We are a service company that repairs control boards on customers' sites, and we build our own test equipment.
We need a motor-driven XY inspection stage with a camera, which steps a repaired board through the camera's view so that our software can compare it with a good one.

1. The camera looks straight down. Faults of 0.1 mm must show, and every spot of the board must be reachable.
2. Travel is 300 mm in both directions at 200 mm/s, with 0.5 kg on the table. A view must come back within 0.2 mm.
3. Our boards are 76 x 76 x 1.6 mm, with four holes for M2.5 on a 70 mm square. Pins reach 8.5 mm below them.
4. The whole machine stays within 550 x 500 mm and 400 mm high at every position, cables apart. One person carries it: 5 kg at most.
5. It stands free on a bench, indoors, in light workshop dust.
6. While a board is changed, a hand may lean on the table with 100 N. The machine must not tip or be damaged.
7. Plugging in the camera pushes on it with 50 N. A snagged control cable pulls with 50 N and must stay connected.
8. Supply is 24 V, 72 W, from our separate controller. Each axis has its own cable with a 15-way high-density D-sub and 4-40 UNC jackscrews; one cable ends in pins, the other in sockets. The camera connects to a computer by USB.
9. Motors must have the NEMA 17 face, which we stock.
10. Our technicians repair it with hand tools. We want few different spares.
11. We need 50 a year. This is a low-cost tool: price matters more than looks.

## Design

**1. What the brief asks of the axes**

The lower axis carries the whole upper one: about 2 kg with the payload. Reaching 200 mm/s in 0.1 s takes 2 kg x 2 m/s² = 4 N. With guide friction I allow 7.5 N, an estimate. The forces that size the structure come from hands: 100 N on the table, 50 N on the camera and 50 N on a cable.

**2. The board moves and the camera stands still**

A camera on a moving bridge would need legs on both sides of the board, and a second guide to stop the bridge racking. Two crossed slides need one guide each, and the camera stands still. Both slides are the same module but for the D-sub and a few screws, which nearly halves the list of spares.

The upper module is held near its middle, 209 mm along its 420 mm. The table's centre then reaches at most 182 mm from the lower rail.

**3. A rail instead of rods**

At that reach a 5 N payload gives 0.9 N·m of roll. Two 8 mm rods 25 mm apart would carry it as 36 N up and 36 N down, and each would bend 0.7 mm at the middle of a 337 mm span.

I take a 9 mm profile rail with one long ball block, rated for 19.6 N·m of roll. It lies against a shoulder on a milled 6061 bed, 20 mm wide. A folded 2 mm channel of 5052 encloses the bed.

**4. A belt instead of a screw**

At 200 mm/s a screw of 8 mm lead turns at 1500 rpm, where a small stepper has lost much of its torque. A 30-tooth pulley with a 2 mm belt moves 60 mm a turn and needs 200 rpm, without a gearbox.

- The motor holds 0.36 N·m at 1.5 A. Its driver is set to 1.4 A, which keeps both axes within the supply and leaves 0.336 N·m; over the 9.55 mm pitch radius that is 35.2 N, taken as 35 N. I count on 18 N in motion, against 7.5 N needed.
- At sixteenth steps, 60 / 3200 = 0.019 mm.
- The driver is built onto the motor.
- Each belt run is set to 14 N. At rest the shaft then carries 28 N at 14.8 mm from the flange, or 34 MPa in bending. The motor is rated for 28 N, so the belt must not be set tighter; driving can add up to 7.5 N for moments, which exceeds the rating. Before release the motor's maker must allow 35.5 N at this place, or each run must come down to 10 N, which makes 27.5 N in all.

Both axes are level, so there is no brake.

**5. The belt returns under the rail**

The upper run lies over the rail. The lower run goes through a tunnel in the bed, 8 mm wide for the 6 mm belt, so the module stays 40 mm wide. The tunnel is open below, and the belt is laid in before the channel goes on.

The two belt ends lie in a grooved seat on the ball block. A riser clamps them and comes up through the slot in the covers. The idler's axle slides 2.8 mm in a fork; two screws tension it and two lock it.

**6. Where the 420 mm go**

The bed is 337.5 mm long. Less 8 mm of rubber buffers and the 26 mm of seat between them, 303.5 mm of travel remain. The home sensor trips 2 mm before one buffer, and the stroke of 300 mm ends 1.5 mm before the other. The ball block's nose runs into a window in the drive housing, which saves module length.

**7. Setting the axes square**

The upper module sits in a folded stainless saddle that turns on a 3 mm dowel in the lower riser. Its three screws have 0.3 mm of play at up to 9.5 mm radius, so it turns 1.8° each way. A key reaches them down through the slot and three holes in the upper bed, with the module in place.

**8. A frame that stands at every position**

A 446 mm base beam of 20 x 40 slotted profile carries two cross beams of 150 mm under the lower module. An end beam of 20 x 20 profile, 400 mm long, lies across each end. On a shorter base beam with the cross beams alone, about 40 N in the table's far corner would tip the machine, by estimate, and a push on the upper motor in the home corner would do so sooner.

Along X, the table and the upper motor always stay between the end beams' outer edges. Along Y, the table's edge reaches at most 17 mm past their ends: 100 N there gives 1.7 N·m, against over 6 N·m from the machine's weight.

Boards are changed with the table over the lower rail and the front cross beam, where a hand rolls the lower ball block least.

**9. Table and camera**

The table is 3 mm aluminium, 80 x 80 mm. It sits 24 mm off the ball block's centre so that it stops 3 mm short of the drive cover. Four 10 mm posts clear the board's 8.5 mm pins by 1.5 mm.

A 1.3 megapixel camera with a 35 mm lens and a 12 mm extension ring stands about 92 mm over the board. I expect a field of about 16 x 13 mm, or 0.0125 mm a pixel. Height is set over 12.5 mm in the bracket's slot.

**10. Cables that stay in**

Each module has a stainless box with a D-sub: a socket below, a plug above, so the cables can't be swapped. Jackposts take the cables' screws. A junction board in the box fuses the 24 V, guards polarity and joins driver and sensor; its fuse and polarity guard aren't in the model yet. The upper cable needs a free loop for 300 mm of travel.

**Making, at 50 a year**

No piece repays a mould or die.
- Beams, post and arm: 6063 profile, sawn and anodised.
- Beds, seats, risers, housings and forks: 6061, milled and anodised black.
- Channels and covers: 5052, laser-cut and folded. The channels are black, to throw no light into the camera.
- Mount plate, saddle, shim, flags, boxes, nut plates and bracket: 304 sheet, laser-cut and folded as needed.
- Table: 6061 sheet, laser-cut and countersunk.
- Idler axles and board posts: 303, turned.
- Junction boards: FR4, etched and fitted with their parts.
- Bought: motors, rails, belts, pulleys, idlers, sensors, connectors, gussets, camera, lens and label.

**Assembly and service**

1. Screw rail, drive housing and fork to the bed. Lay the belt, clamp it, tension it and lock the axle, all in the open.
2. Lower this slide into the channel and screw it through the floor. Add covers, sensor and connector box.
3. Bolt the frame together on a flat plate. Fit the lower module, saddle and upper module; shim and square it.
4. Add table, arm, bracket, camera and label. Set both drivers to 1.4 A. Home, focus and calibrate.

For a new belt, the module comes off the machine, and the slide out of its channel as one unit.

**Check against the brief**

1. Faults of 0.1 mm: about 8 pixels; to be tested. Whole board reachable: met, since its centre can pass the camera's axis by at least 127 mm each way, and 38 mm is needed.
2. Travel 300 mm: met, between home and the far limit. Speed with 0.5 kg: to be tested. Return within 0.2 mm: to be tested; above about 15 N of drive force the slack run may loosen.
3. Board fit: met, with M2.5 posts on a 70 mm square and 1.5 mm under the pins.
4. Size: met, 487 x 448 x 330 mm over the full travel. Mass: estimated 4.4 to 4.8 kg; to be weighed.
5. Dust: to be tested. The top slots are open, and only wipers and bearing shields protect the guides.
6. 100 N while changing boards: tipping met, at every position. At the loading place the table's edge lies 40 mm from the lower rail, so the lower ball block takes 4 N·m of roll, against 19.6. A foot at the end of an end beam can take nearly all of the 100 N, and its gussets' screws then hold up to 313 N each by friction; to be tested. Pressed at the board's middle, two posts load the table's overhang with 50 N x 44.5 mm; on a strip only as wide as the riser that is 67 MPa, against 276. A push on the outer edge alone, 100 N x 49.5 mm, gives 150 MPa on that strip; a table of 2 mm would miss, with 338 MPa. The outer corner is to be tested, since a push there also twists that strip.
7. Camera push: met. The USB socket lies 43 mm from the bracket's nearer screw, where 50 N and the camera's weight give 161 MPa beside the slot; on the camera's axis the push would pass only narrowly, with 201 MPa. Cable pull: met for a straight pull, with 167 MPa in the box's tab; a pull that hangs on one jackscrew is to be tested. Both are 304, good for about 205.
8. Connections: met, with a 15-way high-density socket and plug, 4-40 UNC jackposts and the camera's USB socket. Power: met with the drivers set to 1.4 A, since the motors then take 67.2 W and the sensors 0.7 W. At the motors' full 1.5 A it would be missed by 0.7 W.
9. NEMA 17: met, with four M3 screws on a 31 mm square and a 22.2 mm bore for the 22 mm pilot.
10. Hand tools and few spares: met. Hex keys, a cross screwdriver and spanners fit all screws, and both axes share one motor, rail, belt, pulley, idler and sensor.
11. Price: not costed; quotes for 50 a year are needed before release.

The weak spot is a hand on the table away from the loading place, where a stop or a power cut can leave it. The end beams keep the machine from tipping, but not the lower ball block from overload. At the far end of X, 100 N on the table's middle gives 18.2 N·m, close to the block's 19.6; on its outer edge it gives about 22. The software must therefore park at the loading place before it asks for a board. After a stop or a power cut the table must first be pushed there by hand, and a printed label on the upper module's front cover says so. On the upper motor's outer edge 100 N gives about 21 N·m at every position, so the label also forbids leaning on that motor. Being only print, it isn't drawn. The overload itself stays open: the buyer has yet to say whether a label is enough, and if not, the lower axis needs a larger rail and ball block.

design.py (build123d, millimetres) builds the pieces and their assembly, and ends with product, the parts list, where each made piece names the folder of its shop programs. Its other words: bodies: what moves as one, the first standing still; joins: how the copies of a body hold; joints: a tree, each at 0 in the pose drawn; holds_by: the pair that keeps a setting, or hand, or load; stops: copies that meet at the end of a range; couples: gears, screws, belts and cables; cables: drawn only; order: each copy with the way it comes from, and how far; show: about six seconds of the product at work; carries: the load of its use; yearly: how many are made in a year; spec: the ratings, loads, sizes and flows of such a product; drives: what moves each axis; tools: tool points with their payload. Part 1 of 3:

FILE: design.py
import math

from build123d import *


# ---------------------------------------------------------------- screws and holes
# Every screw without a spring washer goes in with medium threadlocker, but for the sample's four, which go in dry
CLEAR = {2: 2.4, 2.5: 2.9, 3: 3.4, 5: 5.5}  # clearance holes
UNC_4 = 2.845  # 4-40 UNC, the thread of a D-sub cable's jackscrews
PITCH = {2: 0.4, 2.5: 0.45, UNC_4: 0.635, 3: 0.5, 5: 0.8}
SUNK = {2: (2.8, 4.4), 2.5: (3.1, 5.5), 3: (3.7, 6.3)}  # hole, and countersink to ISO 15065
FLAT_HEAD = {2: 3.8, 2.5: 4.7, 3: 5.5}  # ISO 7046: across the rim; the cone runs out at the countersink's size
PAN_HEAD = {2: (4, 1.6), 2.5: (5, 2.1), 3: (5.6, 2.4)}  # ISO 7045: across, high
CAP_HEAD = {3: (5.5, 3, 2.5), 5: (8.5, 5, 4)}  # ISO 4762: across, high, key
BUTTON_HEAD = {3: (5.7, 1.65, 2)}  # ISO 7380: across, high, key
MOUTH = {2: 2.4, 3: 3.6}  # chamfer at the start of a thread
CLINCH_BODY, CLINCH_SHANK = (6.3, 1.5), (4.2, 0.9)  # self-clinching nut M3: across, high; the shank's size is its hole's
WASHER_M5, WASHER_M25 = (5.3, 10, 1), (2.7, 6, 0.5)  # ISO 7089: bore, outside, thick
SPRING_WASHER_M5, SPRING_WASHER_M3 = (5.6, 9.2, 1.2), (3.6, 6.2, 0.8)  # DIN 127 B, at their greatest size and pressed flat
CAP_BORE, CAP_SINK = 6.2, 3.3  # counterbore for an M3 cap screw
TAP_RUN_OUT = 2  # drilled beyond the thread in a blind hole
BREAK, LEAD_IN = 0.3, 0.5  # chamfers on milled and turned edges, and where a piece is slid in

# ---------------------------------------------------------------- frame: 20 series profile, slot 6
CELL = 20
SLOT_W, SLOT_LIP, SLOT_ROOM, SLOT_DEPTH = 6, 2, 12, 6
CORE_HOLE, PROFILE_R = 4.2, 0.8
BASE_L, POST_L, ARM_L = 446, 310, 140
END_BEAM_L = 400  # a beam across each end of the base beam, so that a hand on the table or the upper motor tips the machine nowhere
CROSS_L, REAR_SHIFT = 150, 20  # the length of a cross beam, and the shift of the rear one, which lies nearer the motors' weight
TOP_Z = CELL + POST_L
ARM_Y = CELL / 2  # the arm stands on the post's rear slot
GUSSET_LEG, GUSSET_T, GUSSET_WALL, GUSSET_HOLE = 30, 4.5, 2, 18
GUSSET_PIN_AT, GUSSET_PIN_D = 9.5, 3.5  # spare holes in the wide gusset
NUT_L, NUT_W, NUT_T, NUT_RIB = 10, 8.2, 3.2, 0.8  # slot nuts
MOUNT_L, MOUNT_T, MOUNT_SPAN = 100, 2.5, 90
MOUNT_UNDER = 0.2  # the screws' heads lie so far under the face that stands on the beams
MOUNT_ARM_W, MOUNT_ARM_Y = 30, 45  # the plate's two arms lie on the cross beams, under the module

# ---------------------------------------------------------------- module: x from the idler end, y from the motor's side, z from the floor
MODULE_L, MODULE_W, MODULE_H = 420, 40, 33
AXIS_Y, AXIS_Z = 18.5, 21  # plane of rail and belt; height of the pulleys' axes
IDLER_X, MOTOR_X = 17, 397  # the idler's place
COVER_T, COVER_FOOT = 1.2, 2.5
SLIT_X, SLIT_Y0, SLIT_Y1 = 35, 6.5, 30.5  # the open slot in the top
HOOD_X, HOOD_H, HOOD_Y, HOOD_SKIRT = 374, 43.2, 4, 16  # drive cover
SEAM = 0.3  # gap between folded edges; where two bends meet the corner is relieved
PLAY = 0.5  # clearance round whatever stands in or on a folded piece
SIDE_SCREWS = [(42, 25), (242, 27)]
TAIL_SCREW = (MOTOR_X, 10)  # back cover, under the drive cover
LIP_SCREW_X, LIP_SCREW_YS, LIP_PAD, LIP_CORNER = 370, (6, 34), (8, 10), 3
END_SCREW = (5.5, 22)
HOOD_SCREW_SPAN, HOOD_SCREW_Y, HOOD_END_SCREW = 33, 23.5, (29.5, 6.5)
CHANNEL_T, CHANNEL_H, CHANNEL_X0 = 2, 30.5, 2.5  # inner channel
CHANNEL_X1 = MODULE_L - COVER_T - SEAM
CHANNEL_TOE = (3.2, 8)  # the floor's tab beside the motor
WALL_Y = COVER_T + CHANNEL_T
INNER_Y0, INNER_Y1 = WALL_Y + PLAY, MODULE_W - WALL_Y - PLAY  # blocks that stand between the channel's walls
CLINCH_Z = CHANNEL_H - 4.5
KEY_HOLE, KEY_Z = 3.6, 6  # in the back wall, for the key of the motor's two lower screws
UNDER_Z = MODULE_H - COVER_T
CORNER = 1.2  # chamfer that clears the channel's bends
FLOOR_YS = (11, 26)  # screws through the floor

# Miniature profile rail, size 9
RAIL_X0, RAIL_L, RAIL_W, RAIL_H, RAIL_WAIST, RAIL_END, RAIL_PITCH, RAIL_HOLES = 30, 345, 9, 6.5, 7.4, 10, 20, 17  # its idler end and its length, then its section and its holes
RAIL_Z, RAIL_HOLE, RAIL_HEAD, RAIL_SINK = 18, 3.5, 6, 3.5
RAIL_HOLE_XS = [RAIL_X0 + RAIL_END + k * RAIL_PITCH for k in range(RAIL_HOLES)]
RAIL_SCREW_XS = RAIL_HOLE_XS[::4]
MID_SCREW_XS = [x for x in RAIL_HOLE_XS[5:11] if x not in RAIL_SCREW_XS]  # over the base beam, where a hand on the table prises it, the lower rail has a screw in every hole
BLOCK_L, BLOCK_STEEL, BLOCK_W, BLOCK_H, BLOCK_GAP, BLOCK_DEEP = 39.9, 29.9, 20, 10, 2, 3
BLOCK_HOLES = [(x, y) for x in (-8, 8) for y in (-7.5, 7.5)]
BED_X0, BED_X1, BED_W, BED_SHOULDER, TUNNEL_W, TUNNEL_H = 29.5, 367, 20, 1, 8, 11  # rail bed, with a way for the returning belt that is open below
BED_H, BED_LEG_Y, BED_TAP = RAIL_Z - CHANNEL_T, 7, 7
BED_LEG_YS = (AXIS_Y - BED_LEG_Y, AXIS_Y + BED_LEG_Y)
BED_SCREW_XS = (50, 130, 290, 350)
# Fork and housing are screwed to the bed's ends, so that the belt is laid and tensioned in the open, before all goes into the channel
FORK_TIE_Z, FORK_TIE_SINK, HOUSING_TIE_Z, TIE_TAP, TIE_WAY = 6, 14, 14.5, 9, 6.2

# Belt GT2, 6 wide, on 30 teeth: 60 mm a turn
BELT_PITCH, BELT_W, BELT_BACK, BELT_LAND, BELT_TOOTH = 2, 6, 0.38, 0.25, (0.6, 0.3, 0.7)  # tooth: half root, half tip, depth
PULLEY_TEETH = 30
PITCH_R = PULLEY_TEETH * BELT_PITCH / (2 * math.pi)
BELT_SPAN = MOTOR_X - IDLER_X
BELT_TEETH = 2 * BELT_SPAN // BELT_PITCH + PULLEY_TEETH
PULLEY_FACE, PULLEY_FLANGE, PULLEY_FLANGE_T, PULLEY_HUB, PULLEY_HUB_L = 7, 22, 1, 16, 7
GROOVE_W, GROOVE_DEPTH = 1.3, 0.75  # GT2 groove, in the pulley and in the belt seat

# Toothed idler and its fork
IDLER_FLANGE, IDLER_BORE, HUB_D, HUB_L, SHIELD_D = 21, 8, 10, 10.4, 13  # it has the pulley's teeth; its bearings' inner rings stand out as a hub
FORK_X0, FORK_WALL, FORK_GAP, FORK_FLOOR, FORK_BRIDGE, FORK_R = CHANNEL_X0, 5.5, 10.6, 8.5, 2.5, 3  # a bridge over the end wall's window bears the cover's roof
FORK_SCREW_XS = (13, 24)  # in line under the belt
# Two screws at the height of the idler's axis draw its axle along the fork's slots, which give 2.8 of travel, until each run of the belt pulls 14 N at 22 C;
# the returning run then sounds 57 Hz. It is set no tighter, since the motor's shaft carries both runs and is rated for 28 N. Two set screws lock the axle
AXLE_D, AXLE_L, AXLE_FLATS, AXLE_SLOT, AXLE_SLOT_X, PULL_Y = 7.97, 26, 5.95, 6, 12, 9.5
PULL_YS = (AXIS_Y - PULL_Y, AXIS_Y + PULL_Y)
BUFFER_D, BUFFER_H, BUFFER_STEM, BUFFER_STEM_L, BUFFER_HOLE = 6, 4, 2.9, 3, 2.5
BUFFER_Y, FORK_BUFFER_Z, HOUSING_BUFFER_Z = 33, 27.5, 22.5  # beside the ball block: they meet the belt seat's skirt

# Carriage; x and y from the middle of the ball block
FLAG_T, FLAG_Y, FLAG_TIP, FLAG_Z = 0.5, 11.1, 14.3, 20  # home flag
FLAG_X0, FLAG_X1, FLAG_EDGE, FLAG_REAR, FLAG_RELIEF = -12, -3, 5, 9.8, 0.6  # the upright stops short of the sensor; the blade runs on, and its edge cuts the beam
RISER_X0, RISER_X1, RISER_W, RISER_TOP, RISER_CORNER = -14.5, 12, 22, 35.5, 3  # it reaches up through the slot
NOTCH_W, RISER_SINK = 6, 2  # for the heads of its screws
SEAT_X0, SEAT_Z, SEAT_T, SEAT_GROOVE_L = -18, RAIL_Z + BLOCK_H + FLAG_T, 1.8, 8  # belt seat
SEAT_GROOVES = (RISER_X1 - SEAT_X0) // BELT_PITCH
SKIRT_X1, SKIRT_Y, SKIRT_H, SKIRT_R, FENCE_H = 8, 16.8, 9, 3, 0.8  # the seat's skirt lies against the block's datum side, and the riser against its fence
RISER_H = RISER_TOP - SEAT_Z - SEAT_T
BELT_WAY = (6.4, 0.55)  # under the riser; it squeezes the belt's back into the seat
RISER_TAPS = [(2.5, -7.5), (2.5, 7.5), (-11.5, 0)]
DOWEL_AT, DOWEL_D, DOWEL_L, DOWEL_OUT = (-2, 0), 3, 6, 2  # ISO 2338: the saddle's pivot
STOP_0 = BED_X0 + BUFFER_H - SEAT_X0
STOP_1 = BED_X1 - BUFFER_H - SKIRT_X1

# Motor: NEMA 17 flange, driver and heat sink behind it
MOTOR_S, MOTOR_CHAMFER, MOTOR_HOLES, MOTOR_DEEP, PILOT_D, PILOT_H = 42, 3.8, 31, 4.5, 22, 2
SHAFT_D, SHAFT_L, SHAFT_FLAT = 5, 24, 2
FRONT_L, STACK_L, REAR_L, DRIVER_L, SINK_T, FIN_L = 7, 21, 10, 21.5, 2.5, 7
STACK_D, FIN_ROOT, FIN_TIP, FIN_PITCH, FINS = 50, 2, 1, 4, 11
STACK_Z = -FRONT_L - STACK_L
REAR_Z = STACK_Z - REAR_L
SINK_Z = REAR_Z - DRIVER_L
ROTOR_D, ROTOR_TEETH, YOKE_D, POLE_W, COIL_END, DRIVER_WALL = 25.6, 50, 37, 4, 2, 1.5
MOTOR_BEARING = (16, 5)  # 625
PLUG_Y, PLUG_OUT = 11.5, 7  # the plug among the fins: under the axis, and out from the sink's base
MOTOR_PLUG, MOTOR_WAYS, MOTOR_WAY_PITCH, WIRE_D = (16.5, 6.5), 6, 2.5, 1.4  # two rows of contacts
WAYS, SENSOR_WAYS, WAY_PITCH, SOCKET_W, SOCKET_H, PLUG_H = 8, 3, 2, 4.5, 6, 8  # JST PH wire-to-board plugs

# Drive housing; x from the motor's axis
HOUSING_X0, HOUSING_X1 = BED_X1 - MOTOR_X, MODULE_L - COVER_T - MOTOR_X
HOUSING_STEP, HOUSING_TOP = HOOD_X + COVER_T + SEAM - MOTOR_X, HOOD_H - COVER_T
HOUSING_WALL, POCKET_HALF, POCKET_R, EAR_D, PILOT_BORE = 4, 17.7, 5.5, 6.4, 22.2
WINDOW_Y0, WINDOW_Y1, WINDOW_Z0, WINDOW_Z1, WINDOW_R, WINDOW_L = 8, 30, 17.5, 35, 3, 13  # for the belt, the rail's end and the block's nose; the returning belt's way runs on below it
HOUSING_SCREW_X, HOUSING_TAP, LEDGE_CHAMFER = 372, 7, 0.8

# Connector box; x from its long wall
BOX_X, BOX_T, BOX_L, BOX_W, BOX_H, BOX_LID_CORNER = 336, 1.5, 72, 37, 32, 3
TAB_L, TAB_Z0, TAB_SCREW_X, TAB_SCREW_ZS = 14, 3.5, -8.5, (7.5, CLINCH_Z)
PCB_L, PCB_W, PCB_T, PCB_R, PCB_HOLE, PCB_Y, STANDOFF_L, STANDOFF_AF = 45, 28, 1.6, 1, 3.2, -25, 8, 5.5  # junction board
PCB_HOLES = [(x, y) for x in (-18.5, 18.5) for y in (-10, 10)]
PCB_INLET, PCB_OUTLET, PCB_SENSOR = (0, 10, 0), (0, -10, 0), (14.5, 0, 90)  # the sockets: x, y, turn
PH_HOLE, PH_ROW = 0.75, 0.55  # the sockets' pin holes, and their row beside the socket's middle
DSUB_X, DSUB_Z, DSUB_FLANGE, DSUB_SPAN, DSUB_SHELL, DSUB_CUT = 18, 15.4, (12.5, 30.8, 0.8), 25, (7.9, 16.3, 6), (11, 19.6)  # D-sub, shell size E
DSUB_WALL, DSUB_ROOT, DSUB_PIN, DIMPLE_PITCH = 0.4, (0.7, 1), 0.76, 4.5  # the step at the shell's root: wide, high
JACKPOST_AF, JACKPOST_H = 5, DSUB_SHELL[2]
JACKPOST_STUD, JACKPOST_DEEP, JACKPOST_HOLE = 6, 4.5, 3.2  # its stud, its inside thread, and its hole in the box
NUT_PLATE_X, NUT_PLATE_L, NUT_PLATE_T = (-3, 10), 29.5, 2.5  # behind the D-sub, where no spanner has room; x from the D-sub's middle
SENSOR_X, SENSOR_T, SENSOR_H, SENSOR_SLOT, SENSOR_REACH, SENSOR_BACK, SENSOR_SPAN, SENSOR_EAR = 358, 6, 13.4, 5, 7.7, 6, 15, 1.8
SENSOR_DEEP = 5.5  # the slot; its beam, 1.8 wide, crosses 2 behind the prongs' tips
HOME = SENSOR_X - FLAG_EDGE  # the stroke of 300 starts here, 2 before one buffer, and ends 1.5 before the other

# ---------------------------------------------------------------- the stage as it stands
LOWER_X, LOWER_Y = 237, 224
Y_AT, X_AT = 233, 163  # the carriages' places along their modules
MOUNT_SCREW_XS = (LOWER_Y - 30, LOWER_Y, LOWER_Y + 30)
SADDLE_L, SADDLE_T, SADDLE_H, SADDLE_CORNER, SADDLE_SHIFT = 24, 2.5, 32, 3, 6.25
SADDLE_AT, SADDLE_SPAN, SADDLE_HOLE = 209, 15, 3.8
# X is set square to Y on the built stage: a key goes down through the slot and the upper bed to the saddle's three screws, and the saddle turns on its dowel
SQUARING_HOLE, PIVOT_HOLE, HEAD_ROOM, SQUARING_KEY = 3.6, 3.2, 6.6, 3.4  # in the saddle, in the channel's floor and in the bed
REAR_CHEEK_H, REAR_CHEEK_Z = 19, 13  # the rear cheek is low, and so are its screws
SHIM_L, SHIM_H, SHIM_T = 22, 8, 0.5  # the module lies against the front cheek; a shim, picked to suit, fills the gap at the rear one
TABLE_S, TABLE_T = 80, 3
TABLE_SHIFT = 24  # the riser stands under the table's right half, so that the table stops short of the drive cover
POST_SPAN, BOARD_POST_D, BOARD_POST_L, BOARD_POST_THREAD = 70, 4, 10, 2.5
POST_HEX, POST_HEX_L = 5, 2  # a spanner holds the post here
POSTS = [(x * POST_SPAN / 2, y * POST_SPAN / 2) for x in (-1, 1) for y in (-1, 1)]
SAMPLE_S, SAMPLE_T = 76, 1.6

# ---------------------------------------------------------------- camera
BRACKET_X, BRACKET_LEG, BRACKET_T, BRACKET_R = 170, 48, 2.5, 4
BRACKET_SLOT, BRACKET_SLOT_W, BRACKET_HOLES, BRACKET_HOLE = (21, 33.5), 6.7, (12.5, 42), 4  # from the corner, the same on both legs
CAMERA_S, CAMERA_R, CAMERA_H, CAMERA_FRONT, CAMERA_LID, CAMERA_WALL = 47, 5, 34, 5.5, 5.5, 2
FOOT_T, FOOT_W, FOOT_H, FOOT_BOLT_Z = 9.5, 28, 24, 23.5
RING_D, RING_L, RING_BORE = 30, 12, 22  # extension ring: with it the lens focuses from about 75 to 112 mm, on a field of about 16 x 13
C_MOUNT, C_PITCH, C_DEPTH, C_FLANGE = 25.4, 0.794, 4, 17.526  # C-mount, 1"-32
CAMERA_BOARD_Z = C_FLANGE + 2.5
USB_AT, USB_B, CAMERA_SCREW_SPAN, CAMERA_LOCK_X = (-11, -5), (11.5, 12), 35.5, 6
BOLT_D, BOLT_PITCH, BOLT_L, BOLT_AF, BOLT_HEAD = 6.35, 1.27, 12.7, 11.1, 4  # 1/4"-20 UNC camera thread
BOLT_WASHER, BOLT_SPRING_WASHER = (6.6, 12.5, 1.2), (6.6, 11.8, 1.6)
LENS_SPIGOT, LENS_CELLS = (24, 0.5, 3), (-11, -21, -31)  # the barrel's thread: across, pitch, long; the three glasses
LENS_D, LENS_FRONT_D, LENS_BORE, LENS_RINGS = 29, 27.5, 20, (4, 10.5, 4.5, 15.5, 3.5)  # mount, iris, index band, focus, front
LENS_GRUB_D, LENS_GRUB_TURN, LENS_GRUB_ZS = 1.4, -135, (-7, -17, -33)  # the rings' set screws

UP = (Align.CENTER, Align.CENTER, Align.MIN)
DOWN = (Align.CENTER, Align.CENTER, Align.MAX)
X, Y, Z = Vector(1, 0, 0), Vector(0, 1, 0), Vector(0, 0, 1)


# ================================================================ shared features
def on(point, normal, along=None):
    """A place on a face: z points out of it."""
    return Plane(point, along or (Y if abs(normal.X) else X), normal).location


def between(x0, x1, y0, y1, z0=0):
    """The centre and the sides of a rectangle from its limits."""
    return ((x0 + x1) / 2, (y0 + y1) / 2, z0), abs(x1 - x0), abs(y1 - y0)


def oblong(plane, x0, x1, y0, y1, radius=0):
    centre, w, h = between(x0, x1, y0, y1)
    with BuildSketch(plane) as sketch:
        with Locations(centre):
            RectangleRounded(w, h, radius) if radius else Rectangle(w, h)
    return sketch.sketch


def fold(plane, corner, a, b, t):
    """The section of one bend: legs a and b, with their signs, run from the outer corner."""
    (u, v), p, q = corner, math.copysign(t, a), math.copysign(t, b)
    points = [(u, v), (u + a, v), (u + a, v + q), (u + p, v + q), (u + p, v + b), (u, v + b)]
    with BuildSketch(plane) as section:
        Polygon(*points[:: 1 if a * b > 0 else -1], align=None)
        fillet(section.vertices().sort_by_distance((u + p, v + q, 0))[0], t)
        fillet(section.vertices().sort_by_distance((u, v, 0))[0], 2 * t)
    return section.sketch


def bore(d, depth, sink=0):
    """What a drill takes away under a face, with its point and a 90 degree countersink."""
    r, s = d / 2, max(sink, d) / 2
    with BuildPart() as hole:
        with BuildSketch(Plane.XZ):
            Polygon((0, 0), (0, -depth - 0.6 * r), (r, -depth), *([(r, r - s)] if sink else []), (s, 0), align=None)
        revolve(axis=Axis.Z)
    return hole.part


def plain(places, d, depth, blind=False):
    return [{"at": p, "d": d, "depth": depth, "blind": blind} for p in places]


def sunk(places, size, depth, under=0):
    return [{"at": p, "d": SUNK[size][0], "depth": depth, "countersink": round(SUNK[size][1] + 2 * under, 2)} for p in places]


def tapped(places, size, depth, blind=False, mouth=True):
    return [{"at": p, "tap": size, "depth": depth, "blind": blind, "countersink": MOUTH[size] if mouth else 0} for p in places]


def drilled(holes):
    """The cutters for a table of holes; threads stand at their major diameter."""
    cutters = []
    for hole in holes:
        cutters.append(hole["at"] * bore(hole.get("tap") or hole["d"], hole["depth"], hole.get("countersink", 0)))
        if "tap" in hole and hole["blind"]:
            cutters.append(hole["at"] * bore(hole["tap"] - PITCH[hole["tap"]], hole["depth"] + TAP_RUN_OUT))
    return cutters


# ================================================================ tables of holes: each serves its piece and places its screws
SADDLE_XS = (SADDLE_AT - SADDLE_SPAN / 2, SADDLE_AT + SADDLE_SPAN / 2)
SADDLE_SCREWS, REAR_CHEEK_SCREWS = ([(x, z) for x in SADDLE_XS] for z in (CLINCH_Z, REAR_CHEEK_Z))
TAB_SCREWS = [(BOX_X + TAB_SCREW_X, z) for z in TAB_SCREW_ZS]
SENSOR_SCREWS = [(SENSOR_X + s * SENSOR_SPAN / 2, FLAG_Z) for s in (-1, 1)]
BED_SCREWS = [(x, y) for x in BED_SCREW_XS for y in BED_LEG_YS]
MOUNT_SCREWS = [(x, y) for x in MOUNT_SCREW_XS for y in BED_LEG_YS]
HOUSING_SCREWS = [(HOUSING_SCREW_X, y) for y in FLOOR_YS]
FORK_SCREWS = [(x, AXIS_Y) for x in FORK_SCREW_XS]
MOTOR_SCREWS = [(x * MOTOR_HOLES / 2, z * MOTOR_HOLES / 2) for x in (-1, 1) for z in (-1, 1)]
KEY_WAYS = [(MOTOR_X + s * MOTOR_HOLES / 2, KEY_Z) for s in (-1, 1)]
HOOD_XS = (-HOOD_SCREW_SPAN / 2, HOOD_SCREW_SPAN / 2)


def front(spots, y=0):
    return [on((x, y, z), -Y) for x, z in spots]


def back(spots, y=MODULE_W):
    return [on((x, y, z), Y) for x, z in spots]


def left_of(spots, x):
    return [on((x, y, z), -X) for y, z in spots]


def right_of(spots, x):
    return [on((x, y, z), X) for y, z in spots]


def above(spots, z):
    return [on((x, y, z), Z) for x, y in spots]


def below(spots, z=0):
    return [on((x, y, z), -Z) for x, y in spots]


FRONT_COVER_SCREWS = front(SIDE_SCREWS) + above([END_SCREW, (LIP_SCREW_X, LIP_SCREW_YS[0])], MODULE_H)
BACK_COVER_SCREWS = back([*SIDE_SCREWS, TAIL_SCREW]) + above([(LIP_SCREW_X, LIP_SCREW_YS[1])], MODULE_H)
HOOD_SCREWS = above([(x, HOOD_SCREW_Y) for x in HOOD_XS], HOOD_H) + [on((MODULE_L - MOTOR_X, *HOOD_END_SCREW), X)]
BOX_WALL_SCREWS = [on((0, PCB_Y + y, BOX_H / 2 + z), -X) for y, z in PCB_HOLES]
SENSOR_INLET = on((0, -SENSOR_H / 2, SENSOR_BACK / 2), -Y)  # the sensor's own socket points down, to the box's open underside
DSUB_SCREWS = [(DSUB_X, DSUB_Z + s * DSUB_SPAN / 2) for s in (-1, 1)]
FORK_TIES, HOUSING_TIES = ([(y, z) for y in BED_LEG_YS] for z in (FORK_TIE_Z, HOUSING_TIE_Z))
PULL_SCREWS = [(y, AXIS_Z) for y in PULL_YS]
LOCK_SCREWS = [(IDLER_X, y) for y in PULL_YS]
SADDLE_HALF = (MODULE_W + SHIM_T) / 2 + SADDLE_T
SADDLE_PIVOT, *SADDLE_FLOOR_SCREWS = [(y, -x - SADDLE_SHIFT) for x, y in [DOWEL_AT, *RISER_TAPS]]
SQUARING_WAYS = [(SADDLE_AT + x, SADDLE_HALF - SADDLE_T + y) for x, y in SADDLE_FLOOR_SCREWS]
SADDLE_SIDE_SCREWS = [Pos(-SADDLE_AT, 0, SADDLE_T) * place for place in front(SADDLE_SCREWS, -SADDLE_HALF) + back(REAR_CHEEK_SCREWS, SADDLE_HALF)]
TABLE_SCREWS = above([(x + TABLE_SHIFT, y) for x, y in RISER_TAPS], TABLE_T)
MOUNT_BOLTS = [(x * MOUNT_SPAN / 2, y * CELL / 2) for x in (-1, 1) for y in (-1, 1)]

CHANNEL_HOLES = (tapped(front(SIDE_SCREWS + SENSOR_SCREWS, COVER_T) + back([*SIDE_SCREWS, TAIL_SCREW], MODULE_W - COVER_T), 2, CHANNEL_T, mouth=False)
                 + plain(front(SADDLE_SCREWS + TAB_SCREWS, COVER_T) + back(REAR_CHEEK_SCREWS, MODULE_W - COVER_T), CLINCH_SHANK[0], CHANNEL_T)
                 + plain(back(KEY_WAYS, MODULE_W - COVER_T), KEY_HOLE, CHANNEL_T)
                 + plain(below(SQUARING_WAYS), HEAD_ROOM, CHANNEL_T))  # the heads of the saddle's screws stand in these
FRONT_COVER_HOLES = sunk(FRONT_COVER_SCREWS, 2, COVER_T) + plain(front(SADDLE_SCREWS + TAB_SCREWS), SADDLE_HOLE, COVER_T)
BACK_COVER_HOLES = sunk(BACK_COVER_SCREWS, 2, COVER_T) + plain(back(REAR_CHEEK_SCREWS), SADDLE_HOLE, COVER_T) + plain(back(KEY_WAYS), KEY_HOLE, COVER_T)
HOOD_HOLES = sunk(HOOD_SCREWS, 2, COVER_T)
BOX_HOLES = plain(BOX_WALL_SCREWS, CLEAR[3], BOX_T) + plain(front(DSUB_SCREWS, -BOX_L), JACKPOST_HOLE, BOX_T)
NUT_PLATE_HOLES = tapped(above([(0, s * DSUB_SPAN / 2) for s in (-1, 1)], NUT_PLATE_T), UNC_4, NUT_PLATE_T, mouth=False)
TABLE_HOLES = sunk(TABLE_SCREWS, 3, TABLE_T) + sunk(below(POSTS), BOARD_POST_THREAD, TABLE_T)
MOUNT_HOLES = sunk(below([(y - MODULE_W / 2, LOWER_Y - x) for x, y in MOUNT_SCREWS]), 3, MOUNT_T, MOUNT_UNDER)
BED_TOP_HOLES = tapped(above([(x, 0) for x in RAIL_SCREW_XS + MID_SCREW_XS], BED_H), 3, BED_H - TUNNEL_H)
BED_FOOT_HOLES = tapped(below([(x, y - AXIS_Y) for x, y in BED_SCREWS + MOUNT_SCREWS]), 3, BED_TAP, True)
BED_END_HOLES = tapped([Pos(0, -AXIS_Y, -CHANNEL_T) * place for place in left_of(FORK_TIES, BED_X0) + right_of(HOUSING_TIES, BED_X1)], 3, TIE_TAP, True)
BED_KEY_HOLES = plain(below([(x, y - AXIS_Y) for x, y in SQUARING_WAYS]), SQUARING_KEY, BED_H + BED_SHOULDER)
HOUSING_HOLES = (tapped(below([(x - MOTOR_X, y) for x, y in HOUSING_SCREWS], CHANNEL_T), 3, HOUSING_TAP, True)
                 + tapped(above([(LIP_SCREW_X - MOTOR_X, y) for y in LIP_SCREW_YS], UNDER_Z), 2, 4, True)
                 + tapped(above([(x, HOOD_SCREW_Y) for x in HOOD_XS], HOUSING_TOP) + right_of([HOOD_END_SCREW], HOUSING_X1), 2, 4.5)
                 + plain(right_of(HOUSING_TIES, HOUSING_X1), TIE_WAY, HOUSING_X1 - POCKET_HALF))
FORK_HOLES = (tapped(below(FORK_SCREWS, CHANNEL_T), 3, FORK_FLOOR - CHANNEL_T)
              + tapped(above(LOCK_SCREWS, UNDER_Z), 3, UNDER_Z - AXIS_Z - AXLE_SLOT / 2)
              + tapped(above([END_SCREW], UNDER_Z), 2, 4))
FORK_BUFFER_HOLE = plain(right_of([(BUFFER_Y, FORK_BUFFER_Z)], BED_X0), BUFFER_HOLE, BUFFER_STEM_L + 0.5, True)
HOUSING_BUFFER_HOLE = plain(left_of([(BUFFER_Y, HOUSING_BUFFER_Z)], HOUSING_X0), BUFFER_HOLE, BUFFER_STEM_L + 0.5, True)
AXLE_HOLES = tapped(left_of([(0, -PULL_Y), (0, PULL_Y)], -AXLE_D / 2), 3, AXLE_D)
RISER_HOLES = tapped(above(RISER_TAPS, RISER_H), 3, RISER_H)


# ================================================================ frame
def tee_slot(mouth=True):
    """A slot in the +y face of a cell; without its mouth it is a closed hollow."""
    face, room = CELL / 2, CELL / 2 - SLOT_LIP
    half = [(SLOT_W / 2, face - SLOT_DEPTH), (SLOT_ROOM / 2, room - 1), (SLOT_ROOM / 2, room)] + [(SLOT_W / 2, room), (SLOT_W / 2, face + 1)] * mouth
    with BuildSketch() as slot:
        Polygon(*half, *[(-x, y) for x, y in half[::-1]], align=None)
    return slot.sketch


def wide_profile(length):
    """20 x 40 profile along z: six slots, two cores and a hollow."""
    hollow = [(SLOT_W / 2, -SLOT_DEPTH), (CELL / 2 - SLOT_LIP, -1), (CELL / 2 - SLOT_LIP, 1), (SLOT_W / 2, SLOT_DEPTH)]
    with BuildPart() as bar:
        with BuildSketch():
            RectangleRounded(CELL, 2 * CELL, PROFILE_R)
            for side in (-1, 1):
                with Locations((0, side * CELL / 2)):
                    Circle(CORE_HOLE / 2, mode=Mode.SUBTRACT)
                    for turn in (90, 270, 90 - side * 90):
                        add(tee_slot(), rotation=turn, mode=Mode.SUBTRACT)
            Polygon(*hollow, *[(-x, y) for x, y in hollow[::-1]], align=None, mode=Mode.SUBTRACT)
        extrude(amount=length)
    return bar.part


def make_base_beam():
    return wide_profile(BASE_L)


def make_cross_beam():
    return wide_profile(CROSS_L)


def make_post():
    return wide_profile(POST_L)


def narrow_profile(length):
    """20 x 20 profile along z, with two slots and two plain sides."""
    with BuildPart() as bar:
        with BuildSketch():
            RectangleRounded(CELL, CELL, PROFILE_R)
            Circle(CORE_HOLE / 2, mode=Mode.SUBTRACT)
            for turn in (0, 90, 180, 270):
                add(tee_slot(mouth=turn % 180 == 90), rotation=turn, mode=Mode.SUBTRACT)
        extrude(amount=length)
    return bar.part


def make_arm():
    return narrow_profile(ARM_L)


def make_end_beam():
    return narrow_profile(END_BEAM_L)


def gusset_seats(cells):
    """Where a gusset's screws meet the two profiles; x runs along the slot."""
    ys = [(k - (cells - 1) / 2) * CELL for k in range(cells)]
    return [on((GUSSET_HOLE, y, 0), Z, X) for y in ys] + [on((0, y, GUSSET_HOLE), X, Z) for y in ys]


def make_gusset(cells=1):
    with BuildPart() as gusset:
        with BuildSketch(Plane.XZ):
            Polygon((0, 0), (GUSSET_LEG, 0), (GUSSET_LEG, GUSSET_T), (GUSSET_T, GUSSET_LEG), (0, GUSSET_LEG), align=None)
        extrude(amount=cells * CELL / 2, both=True)
        fillet(gusset.faces().filter_by(Axis.Y).edges(), 0.5)
        with BuildSketch(Plane.XZ) as room:
            with Locations((GUSSET_T, GUSSET_T)):
                Rectangle(GUSSET_LEG, GUSSET_LEG, align=Align.MIN)
            fillet(room.vertices().sort_by_distance((0, 0, 0))[0], 1.5)
        extrude(amount=cells * CELL / 2 - GUSSET_WALL, both=True, mode=Mode.SUBTRACT)
        with Locations(*gusset_seats(cells)):
            Cylinder(CLEAR[5] / 2, GUSSET_T, align=UP, mode=Mode.SUBTRACT)
            if cells > 1:
                with Locations((GUSSET_PIN_AT - GUSSET_HOLE, 0)):
                    Cylinder(GUSSET_PIN_D / 2, GUSSET_T, align=UP, mode=Mode.SUBTRACT)
    return gusset.part


def make_slot_nut():
    with BuildPart() as nut:  # its shoulders lie on z = 0, under the slot's lips
        Box(NUT_L, NUT_W, NUT_T, align=DOWN)
        chamfer(nut.edges().filter_by(Axis.X).group_by(Axis.Z)[0], 0.8)
        Box(NUT_L, SLOT_W - 0.2, NUT_RIB, align=UP)
        Hole(5 / 2)
    return nut.part


def make_mount_plate():
    with BuildPart() as plate:
        extrude(oblong(Plane.XY, -MOUNT_L / 2, MOUNT_L / 2, -CELL, CELL, 1), MOUNT_T)
        extrude(oblong(Plane.XY, -MOUNT_ARM_W / 2, MOUNT_ARM_W / 2, -MOUNT_ARM_Y, MOUNT_ARM_Y, 3), MOUNT_T)
        with Locations(*MOUNT_BOLTS):
            Hole(CLEAR[5] / 2)
        add(drilled(MOUNT_HOLES), mode=Mode.SUBTRACT)
    return plate.part


# ================================================================ module: body and covers
def sensor_window():
    return oblong(Plane.XZ, SENSOR_X - SENSOR_T / 2 - PLAY, SENSOR_X + SENSOR_T / 2 + PLAY, FLAG_Z - SENSOR_H / 2 - PLAY, FLAG_Z + SENSOR_H / 2 + PLAY)


def make_channel():
    t, half = CHANNEL_T, MODULE_W / 2 - COVER_T
    section = Plane.YZ.offset(CHANNEL_X0)
    with BuildPart() as channel:
        extrude(fold(section, (COVER_T, 0), half, CHANNEL_H, t), HOOD_X - CHANNEL_X0, dir=X)
        extrude(fold(section, (MODULE_W - COVER_T, 0), -half, CHANNEL_H, t), CHANNEL_X1 - CHANNEL_X0, dir=X)
        extrude(oblong(Plane.XY, HOOD_X, CHANNEL_X1, COVER_T + 3 * t, MODULE_W / 2), t)  # the floor runs on under the drive housing
        extrude(oblong(Plane.XY, HOOD_X + t, CHANNEL_X1, INNER_Y0 + SEAM, COVER_T + 3 * t), t)
        extrude(oblong(Plane.XY, MODULE_L - CHANNEL_TOE[0], MODULE_L, -1, CHANNEL_TOE[1] - 1), t)
        extrude(sensor_window(), COVER_T + t, dir=Y, mode=Mode.SUBTRACT)
        with BuildSketch():
            with Locations(*BED_SCREWS, *MOUNT_SCREWS, *HOUSING_SCREWS, *FORK_SCREWS):
                Circle(CLEAR[3] / 2)
        extrude(amount=t, mode=Mode.SUBTRACT)
        add(drilled(CHANNEL_HOLES), mode=Mode.SUBTRACT)
    return channel.part


def make_front_cover():
    t = COVER_T
    clear = 2 * t + SEAM  # a bend ends this far from the corner that another bend makes
    top = Plane.XY.offset(UNDER_Z)
    with BuildPart() as cover:
        extrude(fold(Plane.YZ.offset(clear), (0, MODULE_H), SLIT_Y0, COVER_FOOT - MODULE_H, t), HOOD_X - SEAM - clear, dir=X)
        extrude(oblong(top, 0, SLIT_X, clear, SLIT_Y1 - SEAM), t)  # roof over the idler
        with BuildSketch(top) as pad:  # for the lip's screw; its corner clears the riser
            add(oblong(Plane.XY, HOOD_X - SEAM - LIP_PAD[0], HOOD_X - SEAM, SLIT_Y0, LIP_PAD[1]))
            chamfer(pad.vertices().group_by(Axis.Y)[-1].sort_by(Axis.X)[0], LIP_CORNER)
        extrude(amount=t)
        extrude(fold(Plane.XY.offset(COVER_FOOT), (0, 0), 4 * t, 4 * t, t), MODULE_H - clear - COVER_FOOT, dir=Z)  # end flap
        extrude(oblong(Plane.YZ, clear, MODULE_W - t - SEAM, COVER_FOOT, MODULE_H - clear), t)
        extrude(oblong(Plane.YZ, clear, MODULE_W - clear, MODULE_H - clear, UNDER_Z - SEAM), t)
        extrude(sensor_window(), t, dir=Y, mode=Mode.SUBTRACT)
        with Locations(*front(SENSOR_SCREWS)):
            Cylinder(CLEAR[2] / 2, t, align=DOWN, mode=Mode.SUBTRACT)
        add(drilled(FRONT_COVER_HOLES), mode=Mode.SUBTRACT)
    return cover.part


def make_back_cover():
    t = COVER_T
    with BuildPart() as cover:
        extrude(fold(Plane.YZ, (MODULE_W, MODULE_H), SLIT_Y1 - MODULE_W, COVER_FOOT - MODULE_H, t), HOOD_X - SEAM, dir=X)
        extrude(oblong(Plane.XZ.offset(-MODULE_W), HOOD_X - SEAM, MODULE_L, COVER_FOOT, MODULE_H - 3 * t), t)  # the wall runs on behind the drive
        add(drilled(BACK_COVER_HOLES), mode=Mode.SUBTRACT)
    return cover.part


def make_drive_cover():
    t, x0, x1, y1 = COVER_T, HOOD_X - MOTOR_X, MODULE_L - MOTOR_X, MODULE_W + PLAY + COVER_T
    clear = 2 * t + SEAM
    with BuildPart() as cover:
        extrude(fold(Plane.XZ.offset(-HOOD_Y), (x0, HOOD_H), x1 - x0 - clear, MODULE_H + SEAM - HOOD_H, t), y1 - clear - HOOD_Y, dir=Y)  # top, and the step down to the slot
        extrude(fold(Plane.XZ.offset(-CHANNEL_TOE[1] + 0.5), (x1, HOOD_H), -4 * t, COVER_FOOT - HOOD_H, t), MODULE_W - t - SEAM - CHANNEL_TOE[1] + 0.5, dir=Y)  # end flap
        extrude(fold(Plane.YZ.offset(x0 + clear), (y1, HOOD_H), -4 * t, HOOD_SKIRT - HOOD_H, t), x1 - x0 - 2 * clear, dir=X)  # back flap
        extrude(oblong(Plane.XZ.offset(-y1), x0, x1, HOOD_SKIRT, HOOD_H - clear), t)
        extrude(oblong(Plane.XY.offset(HOUSING_TOP), x1 - clear, x1, HOOD_Y, CHANNEL_TOE[1] - 0.5 - t), t)
        add(drilled(HOOD_HOLES), mode=Mode.SUBTRACT)
    return cover.part


def make_connector_box():
    t = BOX_T
    clear, lid = 2 * t + SEAM, Plane.XY.offset(BOX_H - t)
    with BuildPart() as box:
        extrude(fold(Plane.XZ.offset(clear), (0, BOX_H), 4 * t, -BOX_H, t), BOX_L - 2 * clear, dir=-Y)  # long wall, and the lid
        with BuildSketch(lid) as roof:
            add(oblong(Plane.XY, clear, BOX_W - 1, t + 1 - BOX_L, -SEAM))
            chamfer(roof.vertices().group_by(Axis.X)[-1], BOX_LID_CORNER)
        extrude(amount=t)
        extrude(fold(Plane.XY, (0, -BOX_L), 4 * t, 4 * t, t), BOX_H - clear, dir=Z)  # end wall
        extrude(oblong(Plane.XZ.offset(BOX_L - t), clear, BOX_W, 0, BOX_H), t)
        extrude(fold(Plane.XY.offset(TAB_Z0), (t, 0), -4 * t, -4 * t, t), BOX_H - clear - TAB_Z0, dir=Z)  # tab on the module's side
        with BuildSketch(Plane.XZ) as tab:
            add(oblong(Plane.XY, -TAB_L, t - clear, TAB_Z0, BOX_H - 0.5))
            chamfer(tab.vertices().group_by(Axis.X)[0], 2)
            with Locations(*[(TAB_SCREW_X, z) for z in TAB_SCREW_ZS]):
                Circle(CLEAR[3] / 2, mode=Mode.SUBTRACT)
        extrude(amount=t)
        with BuildSketch(Plane.XZ.offset(BOX_L - t)):
            with Locations((DSUB_X, DSUB_Z)):
                RectangleRounded(*DSUB_CUT, 2)
        extrude(amount=t, mode=Mode.SUBTRACT)
        add(drilled(BOX_HOLES), mode=Mode.SUBTRACT)
    return box.part


# ================================================================ module: guide
def make_rail_bed():
    with BuildPart() as bed:
        extrude(oblong(Plane.YZ.offset(BED_X0), -BED_W / 2, BED_W / 2, 0, BED_H + BED_SHOULDER), BED_X1 - BED_X0)
        extrude(oblong(Plane.YZ.offset(BED_X0), -BED_W / 2, RAIL_W / 2, BED_H, BED_H + BED_SHOULDER), BED_X1 - BED_X0, mode=Mode.SUBTRACT)  # the rail's seat
        extrude(oblong(Plane.YZ.offset(BED_X0), -TUNNEL_W / 2, TUNNEL_W / 2, 0, TUNNEL_H), BED_X1 - BED_X0, mode=Mode.SUBTRACT)
        add(drilled(BED_TOP_HOLES + BED_FOOT_HOLES + BED_END_HOLES + BED_KEY_HOLES), mode=Mode.SUBTRACT)
    return bed.part


def rail_section(play):
    w, n, h = RAIL_W / 2 + play, RAIL_WAIST / 2 + play, RAIL_H
    with BuildSketch(Plane.YZ) as section:
        Polygon((0, -play), (w, -play), (w, h * 0.45), (n, h * 0.58), (n, h * 0.68), (w, h * 0.8), (w, h * 0.95 + play), (w - h * 0.05, h + play), (0, h + play), align=None)
        mirror(about=Plane.YZ)
    return section.sketch


def make_rail():
    with BuildPart() as rail:
        extrude(rail_section(0), RAIL_L, dir=X)
        with Locations(*[(x - RAIL_X0, 0, RAIL_H) for x in RAIL_HOLE_XS]):
            CounterBoreHole(RAIL_HOLE / 2, RAIL_HEAD / 2, RAIL_SINK)
    return rail.part


def make_ball_block():
    with BuildPart() as block:
        with Locations((0, 0, BLOCK_GAP)):
            Box(BLOCK_STEEL, BLOCK_W, BLOCK_H - BLOCK_GAP, align=UP)
            Box(BLOCK_L, BLOCK_W - 0.6, BLOCK_H - BLOCK_GAP - 0.4, align=UP)  # end caps with wipers
        extrude(rail_section(0.05), BLOCK_L / 2, both=True, mode=Mode.SUBTRACT)
        with Locations(*above(BLOCK_HOLES, BLOCK_H)):
            Cylinder(3 / 2, BLOCK_DEEP, align=DOWN, mode=Mode.SUBTRACT)
    return block.part


def make_flag():
    t, blade = FLAG_T, FLAG_Z - FLAG_T / 2 - RAIL_Z - BLOCK_H
    section, edge = Plane.YZ.offset(FLAG_X0), 2 * t - FLAG_Y
    with BuildPart() as flag:
        extrude(fold(section, (-FLAG_Y, t), FLAG_Y + FLAG_REAR, blade / 2 - t, t), FLAG_X1 - FLAG_X0, dir=X)
        extrude(fold(section, (t - FLAG_Y, blade), FLAG_Y - t - FLAG_TIP, -blade / 2, t), FLAG_X1 - FLAG_X0, dir=X)
        extrude(oblong(Plane.XY, FLAG_X1, RISER_X1, edge + t, FLAG_REAR), t)  # the flat runs on under the seat, past the bend's relief
        extrude(oblong(Plane.XY, FLAG_X1 + FLAG_RELIEF, RISER_X1, edge, edge + t), t)
        extrude(oblong(Plane.XY.offset(blade), FLAG_X1, FLAG_EDGE, -FLAG_TIP, -FLAG_Y - 2 * t), t)  # so does the blade, into the sensor's slot
        extrude(oblong(Plane.XY.offset(blade), FLAG_X1 + FLAG_RELIEF, FLAG_EDGE, -FLAG_Y - 2 * t, -FLAG_Y), t)
        with Locations(*BLOCK_HOLES):
            Hole(CLEAR[3] / 2)
    return flag.part


def riser_outline(x0=RISER_X0):
    with BuildSketch() as outline:
        add(oblong(Plane.XY, x0, RISER_X1, -RISER_W / 2, RISER_W / 2))
        chamfer(outline.vertices().group_by(Axis.Y)[0].sort_by(Axis.X)[-1], RISER_CORNER)
    return outline.sketch


def seat_outline():
    with BuildSketch() as outline:
        add(riser_outline(SEAT_X0))
        add(oblong(Plane.XY, SEAT_X0, SKIRT_X1, RISER_W / 2, SKIRT_Y))
        fillet(outline.vertices().sort_by_distance((SKIRT_X1, RISER_W / 2, 0))[0], SKIRT_R)
    return outline.sketch

def make_belt_seat():
    with BuildPart() as seat:
        extrude(seat_outline(), SEAT_T)
        extrude(oblong(Plane.XY, SEAT_X0, SKIRT_X1, BLOCK_W / 2, SKIRT_Y), -SKIRT_H)
        extrude(oblong(Plane.XY.offset(SEAT_T), SEAT_X0, SKIRT_X1, RISER_W / 2, SKIRT_Y), FENCE_H)
        with Locations(*BLOCK_HOLES):
            Hole(CLEAR[3] / 2)
        with BuildSketch(Plane.XY.offset(SEAT_T)):
            with Locations(((SEAT_X0 + RISER_X1) / 2, 0)):
                with GridLocations(BELT_PITCH, 1, SEAT_GROOVES, 1):
                    SlotOverall(SEAT_GROOVE_L, GROOVE_W, rotation=90)
        extrude(amount=-GROOVE_DEPTH, mode=Mode.SUBTRACT)
    return seat.part


def make_riser():
    with BuildPart() as riser:
        extrude(riser_outline(), RISER_H)
        Box(-2 * RISER_X0, *BELT_WAY, align=UP, mode=Mode.SUBTRACT)
        with BuildSketch(Plane.XY.offset(RISER_H)):  # notches for the screws' heads; the two near the end are open to it
            for x, y in BLOCK_HOLES:
                side = math.copysign(1, y)
                with Locations((x, side * RISER_W / 2)):
                    SlotCenterToCenter(RISER_W - 2 * abs(y), NOTCH_W, rotation=90)
                if x > 0:
                    add(oblong(Plane.XY, x, RISER_X1, y - side * NOTCH_W / 2, side * RISER_W / 2))
        extrude(amount=-RISER_SINK, mode=Mode.SUBTRACT)
        with Locations(*BLOCK_HOLES):
            Hole(CLEAR[3] / 2)
        with Locations(*above([DOWEL_AT], RISER_H)):
            CounterSinkHole(DOWEL_D / 2, DOWEL_D / 2 + BREAK, RISER_H, 90)
        add(drilled(RISER_HOLES), mode=Mode.SUBTRACT)
    return riser.part


def make_dowel():
    with BuildPart() as dowel:
        Cylinder(DOWEL_D / 2, DOWEL_L, align=UP)
        chamfer(dowel.edges().filter_by(GeomType.CIRCLE), BREAK)
    return dowel.part


def make_buffer():
    with BuildPart() as buffer:
        Cylinder(BUFFER_D / 2, BUFFER_H, align=UP)
        fillet(buffer.edges().sort_by(Axis.Z)[-1], 0.5)
        Cylinder(BUFFER_STEM / 2, BUFFER_STEM_L, align=DOWN)
        chamfer(buffer.edges().sort_by(Axis.Z)[0], BREAK)
    return buffer.part


# ================================================================ module: belt drive
def housing_outline():
    with BuildSketch(Plane.XZ) as outline:
        add(oblong(Plane.XY, HOUSING_X0, HOUSING_X1, CHANNEL_T, HOUSING_TOP))
        fillet(outline.vertices().sort_by_distance((HOUSING_X1, HOUSING_TOP, 0))[0], 1.5)
    return outline.sketch


def housing_window():
    return oblong(Plane.YZ.offset(HOUSING_X0), WINDOW_Y0, WINDOW_Y1, WINDOW_Z0, WINDOW_Z1, WINDOW_R)


def make_drive_housing():
    with BuildPart() as housing:
        extrude(housing_outline().moved(Pos(0, INNER_Y0, 0)), INNER_Y1 - INNER_Y0, dir=Y)
        chamfer(housing.edges().filter_by(Axis.X).group_by(Axis.Z)[0], CORNER)
        extrude(oblong(Plane.XY.offset(UNDER_Z), HOUSING_X0, HOUSING_STEP, 0, MODULE_W), HOOD_H, mode=Mode.SUBTRACT)  # ledge for the covers' lips
        chamfer(housing.faces().sort_by(Axis.Z)[-1].edges().sort_by(Axis.X)[0], LEDGE_CHAMFER)
        with BuildSketch(Plane.XZ.offset(-INNER_Y1)):  # room for the pulley and the motor's screws, open below
            add(oblong(Plane.XY, -POCKET_HALF, POCKET_HALF, -2 * POCKET_R, AXIS_Z + POCKET_HALF, POCKET_R))
            with Locations(*[(x, AXIS_Z + z) for x, z in MOTOR_SCREWS]):
                Circle(EAR_D / 2)
        extrude(amount=INNER_Y1 - INNER_Y0 - HOUSING_WALL, mode=Mode.SUBTRACT)
        with Locations(*front([(0, AXIS_Z)], INNER_Y0)):
            CounterSinkHole(PILOT_BORE / 2, PILOT_BORE / 2 + BREAK, HOUSING_WALL, 90)
        with Locations(*front([(x, AXIS_Z + z) for x, z in MOTOR_SCREWS], INNER_Y0)):
            Hole(CLEAR[3] / 2, HOUSING_WALL)
        extrude(housing_window(), WINDOW_L, mode=Mode.SUBTRACT)
        extrude(oblong(Plane.YZ.offset(HOUSING_X0), AXIS_Y - TUNNEL_W / 2, AXIS_Y + TUNNEL_W / 2, 0, WINDOW_Z0), WINDOW_L, mode=Mode.SUBTRACT)
        with Locations(*left_of(HOUSING_TIES, HOUSING_X0)):
            Hole(CLEAR[3] / 2, WINDOW_L)
        add(drilled(HOUSING_HOLES + HOUSING_BUFFER_HOLE), mode=Mode.SUBTRACT)
    return housing.part


def fork_outline():
    with BuildSketch(Plane.YZ.offset(FORK_X0)) as outline:
        add(oblong(Plane.XY, INNER_Y0, INNER_Y1, CHANNEL_T, UNDER_Z))
        chamfer(outline.vertices(), CORNER)
    return outline.sketch


def fork_gap(x, top):
    return oblong(Plane.YZ.offset(x), AXIS_Y - FORK_GAP / 2, AXIS_Y + FORK_GAP / 2, FORK_FLOOR, top, FORK_R)


def make_idler_fork():
    length = BED_X0 - FORK_X0
    with BuildPart() as fork:
        extrude(fork_outline(), length, dir=X)
        extrude(fork_gap(FORK_X0 + FORK_WALL, HOOD_H), length, mode=Mode.SUBTRACT)
        extrude(oblong(Plane.YZ.offset(AXLE_SLOT_X), 0, MODULE_W, AXIS_Z - AXLE_SLOT / 2, AXIS_Z + AXLE_SLOT / 2), length, mode=Mode.SUBTRACT)
        mouth = fork.edges().group_by(Axis.X)[-1].filter_by_position(Axis.Y, INNER_Y0 + CORNER, INNER_Y1 - CORNER).filter_by_position(Axis.Z, FORK_FLOOR - 1, UNDER_Z - 1)
        chamfer(mouth, LEAD_IN)
        extrude(fork_gap(FORK_X0, UNDER_Z - FORK_BRIDGE), FORK_WALL, mode=Mode.SUBTRACT)
        with Locations(*left_of(FORK_TIES, FORK_X0)):
            CounterBoreHole(CLEAR[3] / 2, CAP_BORE / 2, FORK_TIE_SINK)
        with Locations(*left_of(PULL_SCREWS, FORK_X0)):
            CounterBoreHole(CLEAR[3] / 2, CAP_BORE / 2, CAP_SINK)
        add(drilled(FORK_HOLES + FORK_BUFFER_HOLE), mode=Mode.SUBTRACT)
    return fork.part


def pulley_teeth(z):
    tip = PITCH_R - BELT_LAND
    with BuildSketch(Plane.XY.offset(z)) as teeth:
        Circle(tip)
        with PolarLocations(tip, PULLEY_TEETH):
            Rectangle(2 * GROOVE_DEPTH, GROOVE_W, mode=Mode.SUBTRACT)
    return teeth.sketch


def make_idler():
    side = PULLEY_FACE / 2 + PULLEY_FLANGE_T
    with BuildPart() as idler:  # with its bearings' outer rings, balls and shields
        extrude(pulley_teeth(-PULLEY_FACE / 2), PULLEY_FACE)
        with Locations(*above([(0, 0)], side), *below([(0, 0)], -side)):
            Cylinder(IDLER_FLANGE / 2, PULLEY_FLANGE_T, align=DOWN)
            Cylinder(SHIELD_D / 2, BREAK, align=DOWN, mode=Mode.SUBTRACT)
        Hole(HUB_D / 2 + 0.05)
    return idler.part


def make_idler_hub():
    with BuildPart() as hub:
        Cylinder(HUB_D / 2, HUB_L)
        Hole(IDLER_BORE / 2)
        chamfer(hub.edges().filter_by(GeomType.CIRCLE), BREAK)
    return hub.part


def make_idler_axle():
    with BuildPart() as axle:  # the flats slide in the fork's slots; the round between them keeps it from moving sideways
        Cylinder(AXLE_D / 2, AXLE_L)
        chamfer(axle.edges().sort_by(Axis.Z)[-1], BREAK)
        with Locations(*[(0, side * (AXLE_FLATS + AXLE_D) / 2, end * (HUB_L + AXLE_L) / 2) for side in (-1, 1) for end in (-1, 1)]):
            Box(AXLE_D, AXLE_D, AXLE_L, mode=Mode.SUBTRACT)
        add(drilled(AXLE_HOLES), mode=Mode.SUBTRACT)
    return axle.part


def make_ring(inside, outside, thick):
    with BuildPart() as ring:
        Cylinder(outside / 2, thick, align=UP)
        Hole(inside / 2)
    return ring.part


def make_pulley():
    teeth_z = PULLEY_HUB_L + PULLEY_FLANGE_T
    with BuildPart() as pulley:
        extrude(pulley_teeth(teeth_z), PULLEY_FACE)
        with Locations((0, 0, PULLEY_HUB_L), (0, 0, teeth_z + PULLEY_FACE)):
            Cylinder(PULLEY_FLANGE / 2, PULLEY_FLANGE_T, align=UP)
        Cylinder(PULLEY_HUB / 2, PULLEY_HUB_L, align=UP)
        Hole(SHAFT_D / 2)
        with Locations(*[on((0, 0, PULLEY_HUB_L / 2), way, Z) for way in (X, Y)]):
            Cylinder(3 / 2, PULLEY_HUB, align=UP, mode=Mode.SUBTRACT)
    return pulley.part


def belt_point(s, h):
    """s along the pitch line from the top of the idler, h outside it."""
    arc, r = math.pi * PITCH_R, PITCH_R + h
    way = 1 if s < BELT_SPAN + arc else -1
    s %= BELT_SPAN + arc
    turn = max(s - BELT_SPAN, 0) / PITCH_R
    return BELT_SPAN / 2 + way * (min(s, BELT_SPAN) - BELT_SPAN / 2 + r * math.sin(turn)), way * r * math.cos(turn)


def make_belt():
    root, tip, depth = BELT_TOOTH
    tooth = [(-root, 0), (-tip, depth), (tip, depth), (root, 0)]
    inside = [belt_point((k + 0.5) * BELT_PITCH + u, -BELT_LAND - h) for k in range(BELT_TEETH) for u, h in tooth]
    with BuildSketch() as outside:
        with Locations((BELT_SPAN / 2, 0)):
            SlotCenterToCenter(BELT_SPAN, 2 * (PITCH_R + BELT_BACK))
    with BuildPart() as belt:
        extrude(Face(outside.sketch.wire(), [Wire.make_polygon(inside)]).moved(Pos(0, 0, -BELT_W / 2)), BELT_W, dir=Z)
    return belt.part


# ================================================================ motor: its face lies on z = 0, its shaft points up
def motor_square(z, inset=0):
    with BuildSketch(Plane.XY.offset(z)) as square:
        Rectangle(MOTOR_S - 2 * inset, MOTOR_S - 2 * inset)
        chamfer(square.vertices(), MOTOR_CHAMFER)
        with Locations(*MOTOR_SCREWS):
            Circle(3 / 2, mode=Mode.SUBTRACT)
    return square.sketch


def make_motor_front_cap():
    with BuildPart() as cap:
        extrude(motor_square(0), -FRONT_L)
        chamfer(cap.faces().sort_by(Axis.Z)[0].outer_wire().edges(), BREAK)
        Cylinder(PILOT_D / 2, PILOT_H, align=UP)
        with Locations((0, 0, -FRONT_L)):
            Cylinder(YOKE_D / 2, COIL_END + 0.5, align=UP, mode=Mode.SUBTRACT)
        with Locations((0, 0, 0.5)):
            Cylinder(MOTOR_BEARING[0] / 2, FRONT_L, align=DOWN, mode=Mode.SUBTRACT)
        Hole(4)
    return cap.part


def make_motor_stator():
    with BuildPart() as stator:
        with BuildSketch(Plane.XY.offset(STACK_Z)):
            Circle(ROTOR_D / 2 + 1.6)
            with PolarLocations(ROTOR_D / 2, 8, 22.5):
                Rectangle(5, 2, mode=Mode.SUBTRACT)
            with PolarLocations(YOKE_D / 2, 8):
                Rectangle(YOKE_D - ROTOR_D, POLE_W)
            Circle(ROTOR_D / 2 + 0.2, mode=Mode.SUBTRACT)
            Circle(YOKE_D / 2 + 1, mode=Mode.INTERSECT)
        extrude(amount=STACK_L)
        with BuildSketch(Plane.XY.offset(STACK_Z)):
            Rectangle(MOTOR_S, MOTOR_S)
            Circle(STACK_D / 2, mode=Mode.INTERSECT)
            Circle(YOKE_D / 2, mode=Mode.SUBTRACT)
            with Locations(*MOTOR_SCREWS):
                Circle(3 / 2, mode=Mode.SUBTRACT)
        extrude(amount=STACK_L)
        with Locations(*[(0, 0, STACK_Z + k * STACK_L / 10) for k in range(1, 10)]):  # the packs of laminations show on the flats
            with PolarLocations(MOTOR_S / 2, 4):
                Box(0.3, MOTOR_S, 0.3, mode=Mode.SUBTRACT)
    return stator.part


def make_motor_windings():
    with BuildPart() as coils:
        for k in range(8):
            with BuildSketch(Plane(Rot(0, 0, 45 * k) * on((ROTOR_D / 2 + 1.8, 0, STACK_Z + STACK_L / 2), X))):
                RectangleRounded(POLE_W + 6, STACK_L + 2 * COIL_END, 2.5)
                Rectangle(POLE_W, STACK_L, mode=Mode.SUBTRACT)
            extrude(amount=3)
    return coils.part


def make_motor_rear_cap():
    with BuildPart() as cap:
        extrude(motor_square(STACK_Z), -REAR_L)
        chamfer([e for f in cap.faces().filter_by(Axis.Z) for e in f.outer_wire().edges()], BREAK)
        with Locations((0, 0, STACK_Z)):
            Cylinder(YOKE_D / 2, COIL_END + 0.5, align=DOWN, mode=Mode.SUBTRACT)
            Cylinder(MOTOR_BEARING[0] / 2, COIL_END + 0.5 + MOTOR_BEARING[1], align=DOWN, mode=Mode.SUBTRACT)
        Hole(4)
        with Locations((0, 14)):  # way for the windings' leads
            Hole(2.5)
    return cap.part


def make_motor_bearings():
    with BuildPart() as bearings:
        for top in (0.5, STACK_Z - COIL_END - 0.5):
            with BuildSketch(Plane.XZ):
                add(oblong(Plane.XY, SHAFT_D / 2 + 0.02, MOTOR_BEARING[0] / 2, top - MOTOR_BEARING[1], top))
                with Locations((5.3, top), (5.3, top - MOTOR_BEARING[1])):  # the shields lie below the rings
                    Rectangle(3, 0.6, mode=Mode.SUBTRACT)
            revolve(axis=Axis.Z)
    return bearings.part
